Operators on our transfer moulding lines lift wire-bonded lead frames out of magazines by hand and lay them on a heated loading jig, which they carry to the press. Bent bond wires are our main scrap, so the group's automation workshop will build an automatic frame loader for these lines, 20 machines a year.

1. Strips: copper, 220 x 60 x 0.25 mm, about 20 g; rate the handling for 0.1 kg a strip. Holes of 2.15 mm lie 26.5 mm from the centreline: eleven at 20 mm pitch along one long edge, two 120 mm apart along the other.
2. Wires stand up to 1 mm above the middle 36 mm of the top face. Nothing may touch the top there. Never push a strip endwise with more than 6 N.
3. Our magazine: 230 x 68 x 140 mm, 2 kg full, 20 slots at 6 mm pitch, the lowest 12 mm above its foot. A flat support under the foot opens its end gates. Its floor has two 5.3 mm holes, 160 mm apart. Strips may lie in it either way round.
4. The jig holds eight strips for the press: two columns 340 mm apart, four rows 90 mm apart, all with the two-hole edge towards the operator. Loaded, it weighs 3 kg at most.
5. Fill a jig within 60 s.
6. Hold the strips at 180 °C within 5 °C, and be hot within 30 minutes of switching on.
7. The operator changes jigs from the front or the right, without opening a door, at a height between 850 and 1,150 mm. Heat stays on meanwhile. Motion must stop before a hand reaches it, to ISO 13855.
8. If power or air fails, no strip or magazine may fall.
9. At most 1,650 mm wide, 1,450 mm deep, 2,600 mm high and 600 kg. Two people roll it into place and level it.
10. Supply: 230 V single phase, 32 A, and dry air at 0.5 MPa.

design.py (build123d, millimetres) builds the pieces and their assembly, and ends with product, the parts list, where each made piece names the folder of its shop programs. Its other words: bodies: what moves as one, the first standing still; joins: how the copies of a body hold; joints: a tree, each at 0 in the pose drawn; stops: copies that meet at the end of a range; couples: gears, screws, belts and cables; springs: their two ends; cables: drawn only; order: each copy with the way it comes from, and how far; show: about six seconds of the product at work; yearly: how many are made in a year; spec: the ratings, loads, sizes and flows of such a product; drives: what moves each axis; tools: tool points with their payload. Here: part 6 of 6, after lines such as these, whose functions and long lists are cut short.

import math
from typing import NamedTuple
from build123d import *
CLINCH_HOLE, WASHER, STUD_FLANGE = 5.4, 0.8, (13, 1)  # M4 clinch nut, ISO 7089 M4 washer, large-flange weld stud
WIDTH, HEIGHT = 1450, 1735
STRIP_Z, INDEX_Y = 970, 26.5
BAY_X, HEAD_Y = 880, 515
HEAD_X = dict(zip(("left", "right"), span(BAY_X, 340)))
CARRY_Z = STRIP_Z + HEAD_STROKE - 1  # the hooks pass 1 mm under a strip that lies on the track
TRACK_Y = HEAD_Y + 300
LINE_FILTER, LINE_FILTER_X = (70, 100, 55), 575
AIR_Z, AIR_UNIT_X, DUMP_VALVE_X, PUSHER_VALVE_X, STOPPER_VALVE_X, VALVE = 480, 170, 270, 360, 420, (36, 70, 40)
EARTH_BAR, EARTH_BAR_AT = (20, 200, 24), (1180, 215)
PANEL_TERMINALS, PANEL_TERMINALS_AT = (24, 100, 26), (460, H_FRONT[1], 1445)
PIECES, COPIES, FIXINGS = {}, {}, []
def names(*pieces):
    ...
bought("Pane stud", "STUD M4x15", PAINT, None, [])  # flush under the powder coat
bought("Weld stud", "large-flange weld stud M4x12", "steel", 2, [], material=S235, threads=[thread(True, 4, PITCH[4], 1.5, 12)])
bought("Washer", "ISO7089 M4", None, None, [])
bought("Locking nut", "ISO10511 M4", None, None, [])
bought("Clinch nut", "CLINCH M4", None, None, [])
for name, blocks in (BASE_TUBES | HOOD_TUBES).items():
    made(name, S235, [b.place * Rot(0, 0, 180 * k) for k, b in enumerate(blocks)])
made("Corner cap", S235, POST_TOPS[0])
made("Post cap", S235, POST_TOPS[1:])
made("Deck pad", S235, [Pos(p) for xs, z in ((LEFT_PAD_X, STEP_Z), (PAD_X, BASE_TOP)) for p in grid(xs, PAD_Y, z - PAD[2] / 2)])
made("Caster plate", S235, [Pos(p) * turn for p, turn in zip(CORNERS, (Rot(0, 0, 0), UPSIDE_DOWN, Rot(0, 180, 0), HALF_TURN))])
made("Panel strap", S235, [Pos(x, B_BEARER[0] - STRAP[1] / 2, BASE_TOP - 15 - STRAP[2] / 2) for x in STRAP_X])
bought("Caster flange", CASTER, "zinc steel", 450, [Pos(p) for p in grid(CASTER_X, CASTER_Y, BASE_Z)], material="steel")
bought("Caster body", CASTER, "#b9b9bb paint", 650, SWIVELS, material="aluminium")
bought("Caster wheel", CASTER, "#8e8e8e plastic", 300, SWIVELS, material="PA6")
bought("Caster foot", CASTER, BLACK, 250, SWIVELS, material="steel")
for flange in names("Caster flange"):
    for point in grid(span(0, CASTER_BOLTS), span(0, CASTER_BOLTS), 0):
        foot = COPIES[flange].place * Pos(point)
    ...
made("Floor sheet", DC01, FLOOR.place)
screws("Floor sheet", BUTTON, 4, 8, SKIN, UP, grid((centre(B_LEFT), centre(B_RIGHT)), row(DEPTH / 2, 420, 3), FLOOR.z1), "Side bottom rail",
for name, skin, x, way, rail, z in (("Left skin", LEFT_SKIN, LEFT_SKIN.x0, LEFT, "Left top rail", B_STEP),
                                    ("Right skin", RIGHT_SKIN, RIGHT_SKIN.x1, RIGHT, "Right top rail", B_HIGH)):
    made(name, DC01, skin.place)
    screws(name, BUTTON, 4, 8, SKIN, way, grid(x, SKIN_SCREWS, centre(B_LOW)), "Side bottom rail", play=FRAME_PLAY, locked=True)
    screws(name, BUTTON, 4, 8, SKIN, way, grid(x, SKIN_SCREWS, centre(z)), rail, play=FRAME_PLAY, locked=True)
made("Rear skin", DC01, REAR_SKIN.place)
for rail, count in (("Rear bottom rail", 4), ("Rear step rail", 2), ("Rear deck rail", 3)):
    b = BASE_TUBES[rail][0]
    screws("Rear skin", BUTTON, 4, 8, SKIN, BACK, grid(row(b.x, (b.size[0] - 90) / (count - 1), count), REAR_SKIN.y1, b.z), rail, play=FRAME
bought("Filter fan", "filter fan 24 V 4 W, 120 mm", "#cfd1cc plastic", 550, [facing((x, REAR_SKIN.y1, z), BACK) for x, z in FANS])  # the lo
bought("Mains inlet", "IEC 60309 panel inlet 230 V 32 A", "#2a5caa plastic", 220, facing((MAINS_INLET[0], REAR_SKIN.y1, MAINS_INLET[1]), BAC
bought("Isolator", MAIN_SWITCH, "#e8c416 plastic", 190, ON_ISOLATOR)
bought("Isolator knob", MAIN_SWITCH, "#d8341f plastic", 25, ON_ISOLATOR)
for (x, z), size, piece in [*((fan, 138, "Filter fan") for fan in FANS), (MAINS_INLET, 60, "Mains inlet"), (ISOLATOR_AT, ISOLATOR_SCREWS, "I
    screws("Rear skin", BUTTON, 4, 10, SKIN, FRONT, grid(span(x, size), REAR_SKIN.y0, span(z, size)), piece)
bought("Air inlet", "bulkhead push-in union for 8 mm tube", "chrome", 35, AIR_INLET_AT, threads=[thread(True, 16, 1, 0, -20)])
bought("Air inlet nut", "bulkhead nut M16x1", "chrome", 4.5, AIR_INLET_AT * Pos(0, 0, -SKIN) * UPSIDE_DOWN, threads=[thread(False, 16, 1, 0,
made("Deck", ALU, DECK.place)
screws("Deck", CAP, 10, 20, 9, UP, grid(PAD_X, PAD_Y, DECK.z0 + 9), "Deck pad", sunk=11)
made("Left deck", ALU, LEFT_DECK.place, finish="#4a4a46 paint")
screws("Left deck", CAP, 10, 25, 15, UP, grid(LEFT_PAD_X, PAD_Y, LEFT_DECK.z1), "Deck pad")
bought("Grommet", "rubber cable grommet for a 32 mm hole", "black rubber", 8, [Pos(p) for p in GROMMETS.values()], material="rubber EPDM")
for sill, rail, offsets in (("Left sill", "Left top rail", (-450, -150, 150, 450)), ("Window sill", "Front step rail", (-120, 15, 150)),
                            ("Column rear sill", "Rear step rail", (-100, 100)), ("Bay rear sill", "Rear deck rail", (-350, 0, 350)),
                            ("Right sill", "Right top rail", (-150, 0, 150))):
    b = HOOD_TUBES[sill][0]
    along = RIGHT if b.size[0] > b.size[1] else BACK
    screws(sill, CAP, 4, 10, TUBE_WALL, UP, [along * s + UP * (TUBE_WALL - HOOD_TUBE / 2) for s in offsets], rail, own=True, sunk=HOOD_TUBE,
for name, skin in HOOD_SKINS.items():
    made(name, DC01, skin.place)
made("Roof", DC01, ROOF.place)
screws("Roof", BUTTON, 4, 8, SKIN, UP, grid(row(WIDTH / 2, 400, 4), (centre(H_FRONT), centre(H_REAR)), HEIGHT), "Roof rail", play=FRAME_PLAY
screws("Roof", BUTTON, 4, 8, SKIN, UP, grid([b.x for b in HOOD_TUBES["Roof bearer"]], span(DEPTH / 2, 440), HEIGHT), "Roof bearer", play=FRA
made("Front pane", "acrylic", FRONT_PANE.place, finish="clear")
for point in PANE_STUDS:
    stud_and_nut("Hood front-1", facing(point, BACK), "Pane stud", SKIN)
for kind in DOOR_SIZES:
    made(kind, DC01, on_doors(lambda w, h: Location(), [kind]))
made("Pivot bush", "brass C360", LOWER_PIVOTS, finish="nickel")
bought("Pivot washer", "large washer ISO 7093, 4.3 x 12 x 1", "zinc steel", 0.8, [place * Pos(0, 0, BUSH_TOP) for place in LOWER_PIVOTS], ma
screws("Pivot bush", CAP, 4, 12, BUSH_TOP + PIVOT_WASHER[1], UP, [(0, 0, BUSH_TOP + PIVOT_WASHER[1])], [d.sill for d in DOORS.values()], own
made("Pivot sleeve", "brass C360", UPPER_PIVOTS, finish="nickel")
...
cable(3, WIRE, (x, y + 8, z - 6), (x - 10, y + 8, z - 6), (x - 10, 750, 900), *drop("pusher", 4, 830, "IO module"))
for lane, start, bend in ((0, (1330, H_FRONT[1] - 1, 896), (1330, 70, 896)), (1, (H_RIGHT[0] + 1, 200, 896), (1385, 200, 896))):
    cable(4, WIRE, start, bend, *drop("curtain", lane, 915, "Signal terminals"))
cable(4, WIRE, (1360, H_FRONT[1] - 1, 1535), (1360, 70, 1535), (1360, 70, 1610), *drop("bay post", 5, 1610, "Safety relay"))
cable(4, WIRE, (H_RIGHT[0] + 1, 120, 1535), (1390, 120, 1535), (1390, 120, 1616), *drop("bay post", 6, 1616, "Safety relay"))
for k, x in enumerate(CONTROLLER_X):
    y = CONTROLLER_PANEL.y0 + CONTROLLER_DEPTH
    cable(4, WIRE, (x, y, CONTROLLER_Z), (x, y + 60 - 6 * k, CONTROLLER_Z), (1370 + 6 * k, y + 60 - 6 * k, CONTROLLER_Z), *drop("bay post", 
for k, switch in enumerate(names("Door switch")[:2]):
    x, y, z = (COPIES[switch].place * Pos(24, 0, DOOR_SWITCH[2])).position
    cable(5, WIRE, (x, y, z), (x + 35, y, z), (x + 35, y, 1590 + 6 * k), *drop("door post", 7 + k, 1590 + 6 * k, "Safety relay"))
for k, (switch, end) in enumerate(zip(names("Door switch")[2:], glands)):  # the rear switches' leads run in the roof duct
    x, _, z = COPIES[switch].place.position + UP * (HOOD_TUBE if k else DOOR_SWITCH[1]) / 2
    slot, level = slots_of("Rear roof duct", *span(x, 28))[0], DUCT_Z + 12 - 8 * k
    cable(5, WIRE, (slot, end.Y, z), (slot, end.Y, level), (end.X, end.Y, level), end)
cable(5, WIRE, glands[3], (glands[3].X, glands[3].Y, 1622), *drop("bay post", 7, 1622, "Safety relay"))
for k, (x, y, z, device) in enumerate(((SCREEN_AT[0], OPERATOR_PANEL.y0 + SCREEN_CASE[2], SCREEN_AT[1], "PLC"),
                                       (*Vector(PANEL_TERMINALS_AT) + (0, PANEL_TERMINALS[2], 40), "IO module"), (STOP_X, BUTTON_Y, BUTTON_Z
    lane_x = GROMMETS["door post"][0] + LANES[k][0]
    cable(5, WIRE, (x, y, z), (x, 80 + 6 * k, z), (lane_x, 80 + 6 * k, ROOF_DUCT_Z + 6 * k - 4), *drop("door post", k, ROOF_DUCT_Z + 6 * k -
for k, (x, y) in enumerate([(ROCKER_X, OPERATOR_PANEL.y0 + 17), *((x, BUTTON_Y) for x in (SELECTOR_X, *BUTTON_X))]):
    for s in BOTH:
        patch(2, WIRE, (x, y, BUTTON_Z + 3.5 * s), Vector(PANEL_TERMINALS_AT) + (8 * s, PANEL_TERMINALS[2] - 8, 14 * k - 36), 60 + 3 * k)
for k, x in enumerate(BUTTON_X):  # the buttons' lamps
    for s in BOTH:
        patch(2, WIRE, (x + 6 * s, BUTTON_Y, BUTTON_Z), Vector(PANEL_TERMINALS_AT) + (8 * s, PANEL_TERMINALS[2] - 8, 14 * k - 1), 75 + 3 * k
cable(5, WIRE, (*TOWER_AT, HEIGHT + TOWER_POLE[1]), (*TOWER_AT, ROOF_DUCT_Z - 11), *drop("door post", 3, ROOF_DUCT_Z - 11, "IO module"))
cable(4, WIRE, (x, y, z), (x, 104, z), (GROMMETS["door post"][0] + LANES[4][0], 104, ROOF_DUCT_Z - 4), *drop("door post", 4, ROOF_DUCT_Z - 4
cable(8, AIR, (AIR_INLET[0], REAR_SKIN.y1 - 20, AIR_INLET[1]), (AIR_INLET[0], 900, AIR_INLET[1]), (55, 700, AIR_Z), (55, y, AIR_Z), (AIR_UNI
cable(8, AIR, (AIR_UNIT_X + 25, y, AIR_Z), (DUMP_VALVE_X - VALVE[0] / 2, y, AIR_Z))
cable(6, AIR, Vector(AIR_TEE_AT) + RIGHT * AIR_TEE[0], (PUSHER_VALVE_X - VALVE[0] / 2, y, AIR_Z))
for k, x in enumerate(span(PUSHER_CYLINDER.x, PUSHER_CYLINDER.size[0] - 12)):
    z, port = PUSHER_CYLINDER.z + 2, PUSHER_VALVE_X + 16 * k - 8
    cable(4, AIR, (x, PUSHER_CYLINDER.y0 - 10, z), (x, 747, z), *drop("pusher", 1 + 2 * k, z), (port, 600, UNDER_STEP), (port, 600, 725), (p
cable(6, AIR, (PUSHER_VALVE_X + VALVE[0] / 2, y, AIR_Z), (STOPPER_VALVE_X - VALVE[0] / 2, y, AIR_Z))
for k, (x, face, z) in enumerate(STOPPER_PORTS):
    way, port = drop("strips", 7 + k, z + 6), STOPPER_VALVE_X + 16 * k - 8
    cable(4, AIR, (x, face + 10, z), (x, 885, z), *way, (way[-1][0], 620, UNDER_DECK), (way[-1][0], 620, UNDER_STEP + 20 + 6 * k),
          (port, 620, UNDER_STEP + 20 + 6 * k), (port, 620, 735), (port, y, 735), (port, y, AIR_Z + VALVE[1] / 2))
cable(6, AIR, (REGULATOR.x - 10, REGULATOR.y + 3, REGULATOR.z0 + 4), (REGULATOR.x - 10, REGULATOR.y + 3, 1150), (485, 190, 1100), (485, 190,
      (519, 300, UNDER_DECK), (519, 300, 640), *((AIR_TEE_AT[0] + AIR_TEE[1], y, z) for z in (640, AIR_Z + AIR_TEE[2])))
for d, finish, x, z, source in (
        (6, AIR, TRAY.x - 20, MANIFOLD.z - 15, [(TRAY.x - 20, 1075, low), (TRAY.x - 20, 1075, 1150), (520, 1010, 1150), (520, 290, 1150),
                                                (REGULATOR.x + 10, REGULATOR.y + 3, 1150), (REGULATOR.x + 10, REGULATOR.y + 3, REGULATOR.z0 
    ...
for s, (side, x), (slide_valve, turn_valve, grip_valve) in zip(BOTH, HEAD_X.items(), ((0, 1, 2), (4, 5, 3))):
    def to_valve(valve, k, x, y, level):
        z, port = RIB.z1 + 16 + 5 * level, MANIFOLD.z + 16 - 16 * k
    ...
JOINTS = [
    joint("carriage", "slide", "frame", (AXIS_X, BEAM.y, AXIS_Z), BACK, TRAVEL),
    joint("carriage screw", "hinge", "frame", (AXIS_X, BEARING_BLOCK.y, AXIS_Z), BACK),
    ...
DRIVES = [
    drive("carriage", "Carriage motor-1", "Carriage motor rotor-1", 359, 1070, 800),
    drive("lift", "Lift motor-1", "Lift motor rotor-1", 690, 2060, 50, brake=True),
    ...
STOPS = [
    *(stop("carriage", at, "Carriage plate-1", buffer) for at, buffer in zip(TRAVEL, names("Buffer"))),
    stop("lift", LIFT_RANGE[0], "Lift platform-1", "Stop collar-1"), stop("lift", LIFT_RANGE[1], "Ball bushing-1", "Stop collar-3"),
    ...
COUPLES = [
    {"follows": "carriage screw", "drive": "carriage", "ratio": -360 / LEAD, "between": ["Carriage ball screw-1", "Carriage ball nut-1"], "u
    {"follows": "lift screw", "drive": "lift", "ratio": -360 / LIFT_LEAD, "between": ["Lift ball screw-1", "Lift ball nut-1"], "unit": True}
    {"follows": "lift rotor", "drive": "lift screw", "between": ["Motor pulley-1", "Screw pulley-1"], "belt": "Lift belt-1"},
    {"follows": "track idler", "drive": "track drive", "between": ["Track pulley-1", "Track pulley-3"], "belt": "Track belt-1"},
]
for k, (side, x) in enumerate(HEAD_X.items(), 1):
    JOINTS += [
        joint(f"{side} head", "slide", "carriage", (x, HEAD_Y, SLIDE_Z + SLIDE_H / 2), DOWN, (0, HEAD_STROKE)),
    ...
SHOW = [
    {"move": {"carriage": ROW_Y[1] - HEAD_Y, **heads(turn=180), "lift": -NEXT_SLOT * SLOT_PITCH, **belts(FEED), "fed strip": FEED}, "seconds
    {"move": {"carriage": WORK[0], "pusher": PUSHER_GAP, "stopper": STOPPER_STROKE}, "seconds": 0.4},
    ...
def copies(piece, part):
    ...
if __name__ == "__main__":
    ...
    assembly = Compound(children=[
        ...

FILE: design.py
        *copies("Line filter", make_plate_device("Line filter", LINE_FILTER)),  # Line filter
        *copies("Dump valve", make_plate_device("Dump valve", VALVE)),  # Dump valve
        *copies("Pusher valve", make_plate_device("Pusher valve", VALVE)),  # Pusher valve
        *copies("Stopper valve", make_plate_device("Stopper valve", VALVE)),  # Stopper valve
        *copies("Air tee", make_air_tee()),  # Air tee
        *copies("Air unit", make_air_unit()),  # Air unit
        *copies("Earth bar", make_plate_device("Earth bar", EARTH_BAR)),  # Earth bar
        *copies("Earth stud", make_ring([STUD_FLANGE, (5, 7)])),  # Earth stud

        *copies("Earth lug", make_earth_lug()),  # Earth lug
        *copies("Toothed washer", make_ring([(10, 0.6)], 5.3)),  # Toothed washer
        *copies("Earth nut", make_nut(5, 8, 4.7)),  # Earth nut
        *copies("Button screw M5x10", make_button_screw(5, 10)),  # Button screw M5x10
        *copies("Panel terminals", make_plate_device("Panel terminals", PANEL_TERMINALS)),  # Panel terminals
        *copies("Arm duct", make_duct("Arm duct")),  # Arm duct
        *copies("Arm duct cover", make_duct_cover("Arm duct")),  # Arm duct cover
        *copies("Bay post duct", make_duct("Bay post duct")),  # Bay post duct
        *copies("Bay post duct cover", make_duct_cover("Bay post duct")),  # Bay post duct cover
        *copies("Right roof duct", make_duct("Right roof duct")),  # Right roof duct
        *copies("Right roof duct cover", make_duct_cover("Right roof duct")),  # Right roof duct cover
        *copies("Rear roof duct", make_duct("Rear roof duct")),  # Rear roof duct
        *copies("Rear roof duct cover", make_duct_cover("Rear roof duct")),  # Rear roof duct cover
        *copies("Left roof duct", make_duct("Left roof duct")),  # Left roof duct
        *copies("Left roof duct cover", make_duct_cover("Left roof duct")),  # Left roof duct cover
        *copies("Door post duct", make_duct("Door post duct")),  # Door post duct
        *copies("Door post duct cover", make_duct_cover("Door post duct")),  # Door post duct cover
        *copies("Panel duct", make_duct("Panel duct")),  # Panel duct
        *copies("Panel duct cover", make_duct_cover("Panel duct")),  # Panel duct cover
    ])

product = {
    "name": "Automatic lead frame loader",
    "yearly": 20,

    "pieces": PIECES,
    "bodies": {body: [name for name, copy in COPIES.items() if copy.body == body] for body in ["frame", *(j["moves"] for j in JOINTS)]},
    "joins": JOINS,
    "joints": JOINTS,
    "drives": DRIVES,
    "stops": STOPS,
    "couples": COUPLES,
    "springs": [{"copy": "Relief spring-1", "from": ["pusher", [SPRING_X[0], TRACK_Y, STRIP_Z]], "to": ["push rod", [SPRING_X[1], TRACK_Y, STRIP_Z]]}],
    "tools": [{"on": f"Backing pad-{k}", "at": [x, HEAD_Y, CARRY_Z], "payload_kg": 0.1} for k, x in enumerate(HEAD_X.values(), 1)],
    # 230 V, 22 A, line and neutral in 6 mm2: inlet, isolator, main breaker 32 A, line filter, power terminals, and from there
    #   heater breaker 20 A, heater contactor and five solid-state relays in 4 mm2 (17.4 A), each with its fuse and two 400 W cartridges on two-core leads;
    #   drive breaker 10 A, two contactors in series, carriage drive (2.8 A, 8.5 A peak) and lift drive (1.6 A, 4.8 A peak) in 1.5 mm2.
    #   Each servo has a 7 mm power cable and a 6 mm encoder cable; the lift's drive works the brake relay, which feeds the 24 V brake (0.3 A).
    # Earth: inlet to the earth bar, and from there to base, hood, decks, hot plate, backplate, the base's three skins and its three doors,
    #   and to the line filter (6 mm2), both servo drives and the power supply (4 mm2). Each servo is earthed at its drive, by its power cable.
    # 24 V, 10 A from the power supply (5.5 A used), plus and minus in 1.5 mm2 to the PLC, the safety relay and the signal terminals with their 2 A fuses,
    #   and from these to the module, stepper driver (1.7 A, four-core cable), fans, touchscreen, buttons, tower light,
    #   controllers, curtains, valves and sensors, each on one sheathed multicore;
    #   the small panel switches have two wires each to the panel terminals, and each lit button two more, by which the module works its lamp.
    #   Limit sensors go to the PLC; strip, jig, jam, pusher, stopper and magazine sensors and the arm's multicore to the module;
    #   controllers and relay inputs meet on the signal terminals. Each thermocouple runs to its controller in type K cable, without a joint.
    # Safety relay: stop button, each curtain, each left door, the rear doors' interlock box and the reset button have inputs of their own.
    #   A curtain or a door stops the motion only: both servo drives brake and then lose their torque by their safe-stop lines, the stepper loses its supply,
    #   and the module loses its valve supply, so that the closed-centre valves hold the heads; a gripper under way still finishes its stroke. Heaters, mains and air stay on while a jig is changed.
    #   The stop button does the same, and also drops all three contactors and the dump valve.
    #   The heater contactor's coil line runs from the safety relay over the signal terminals and through the five zones' cut-outs in series.
    # Air, 0.5 MPa: inlet, air unit, dump valve, tee, then the pusher and stopper valves, and the head regulator, cable chain and valve manifold.
    "cables": CABLES,
    "order": in_order(ORDER)[0],
    "show": SHOW,
    "spec": {
        "size": [WIDTH, None, 2285],
        "grams": 480000,
        "volts": 230, "watts": 5000,
        "hot": {heater: 200 for heater in names("Cartridge heater")},
    },
}
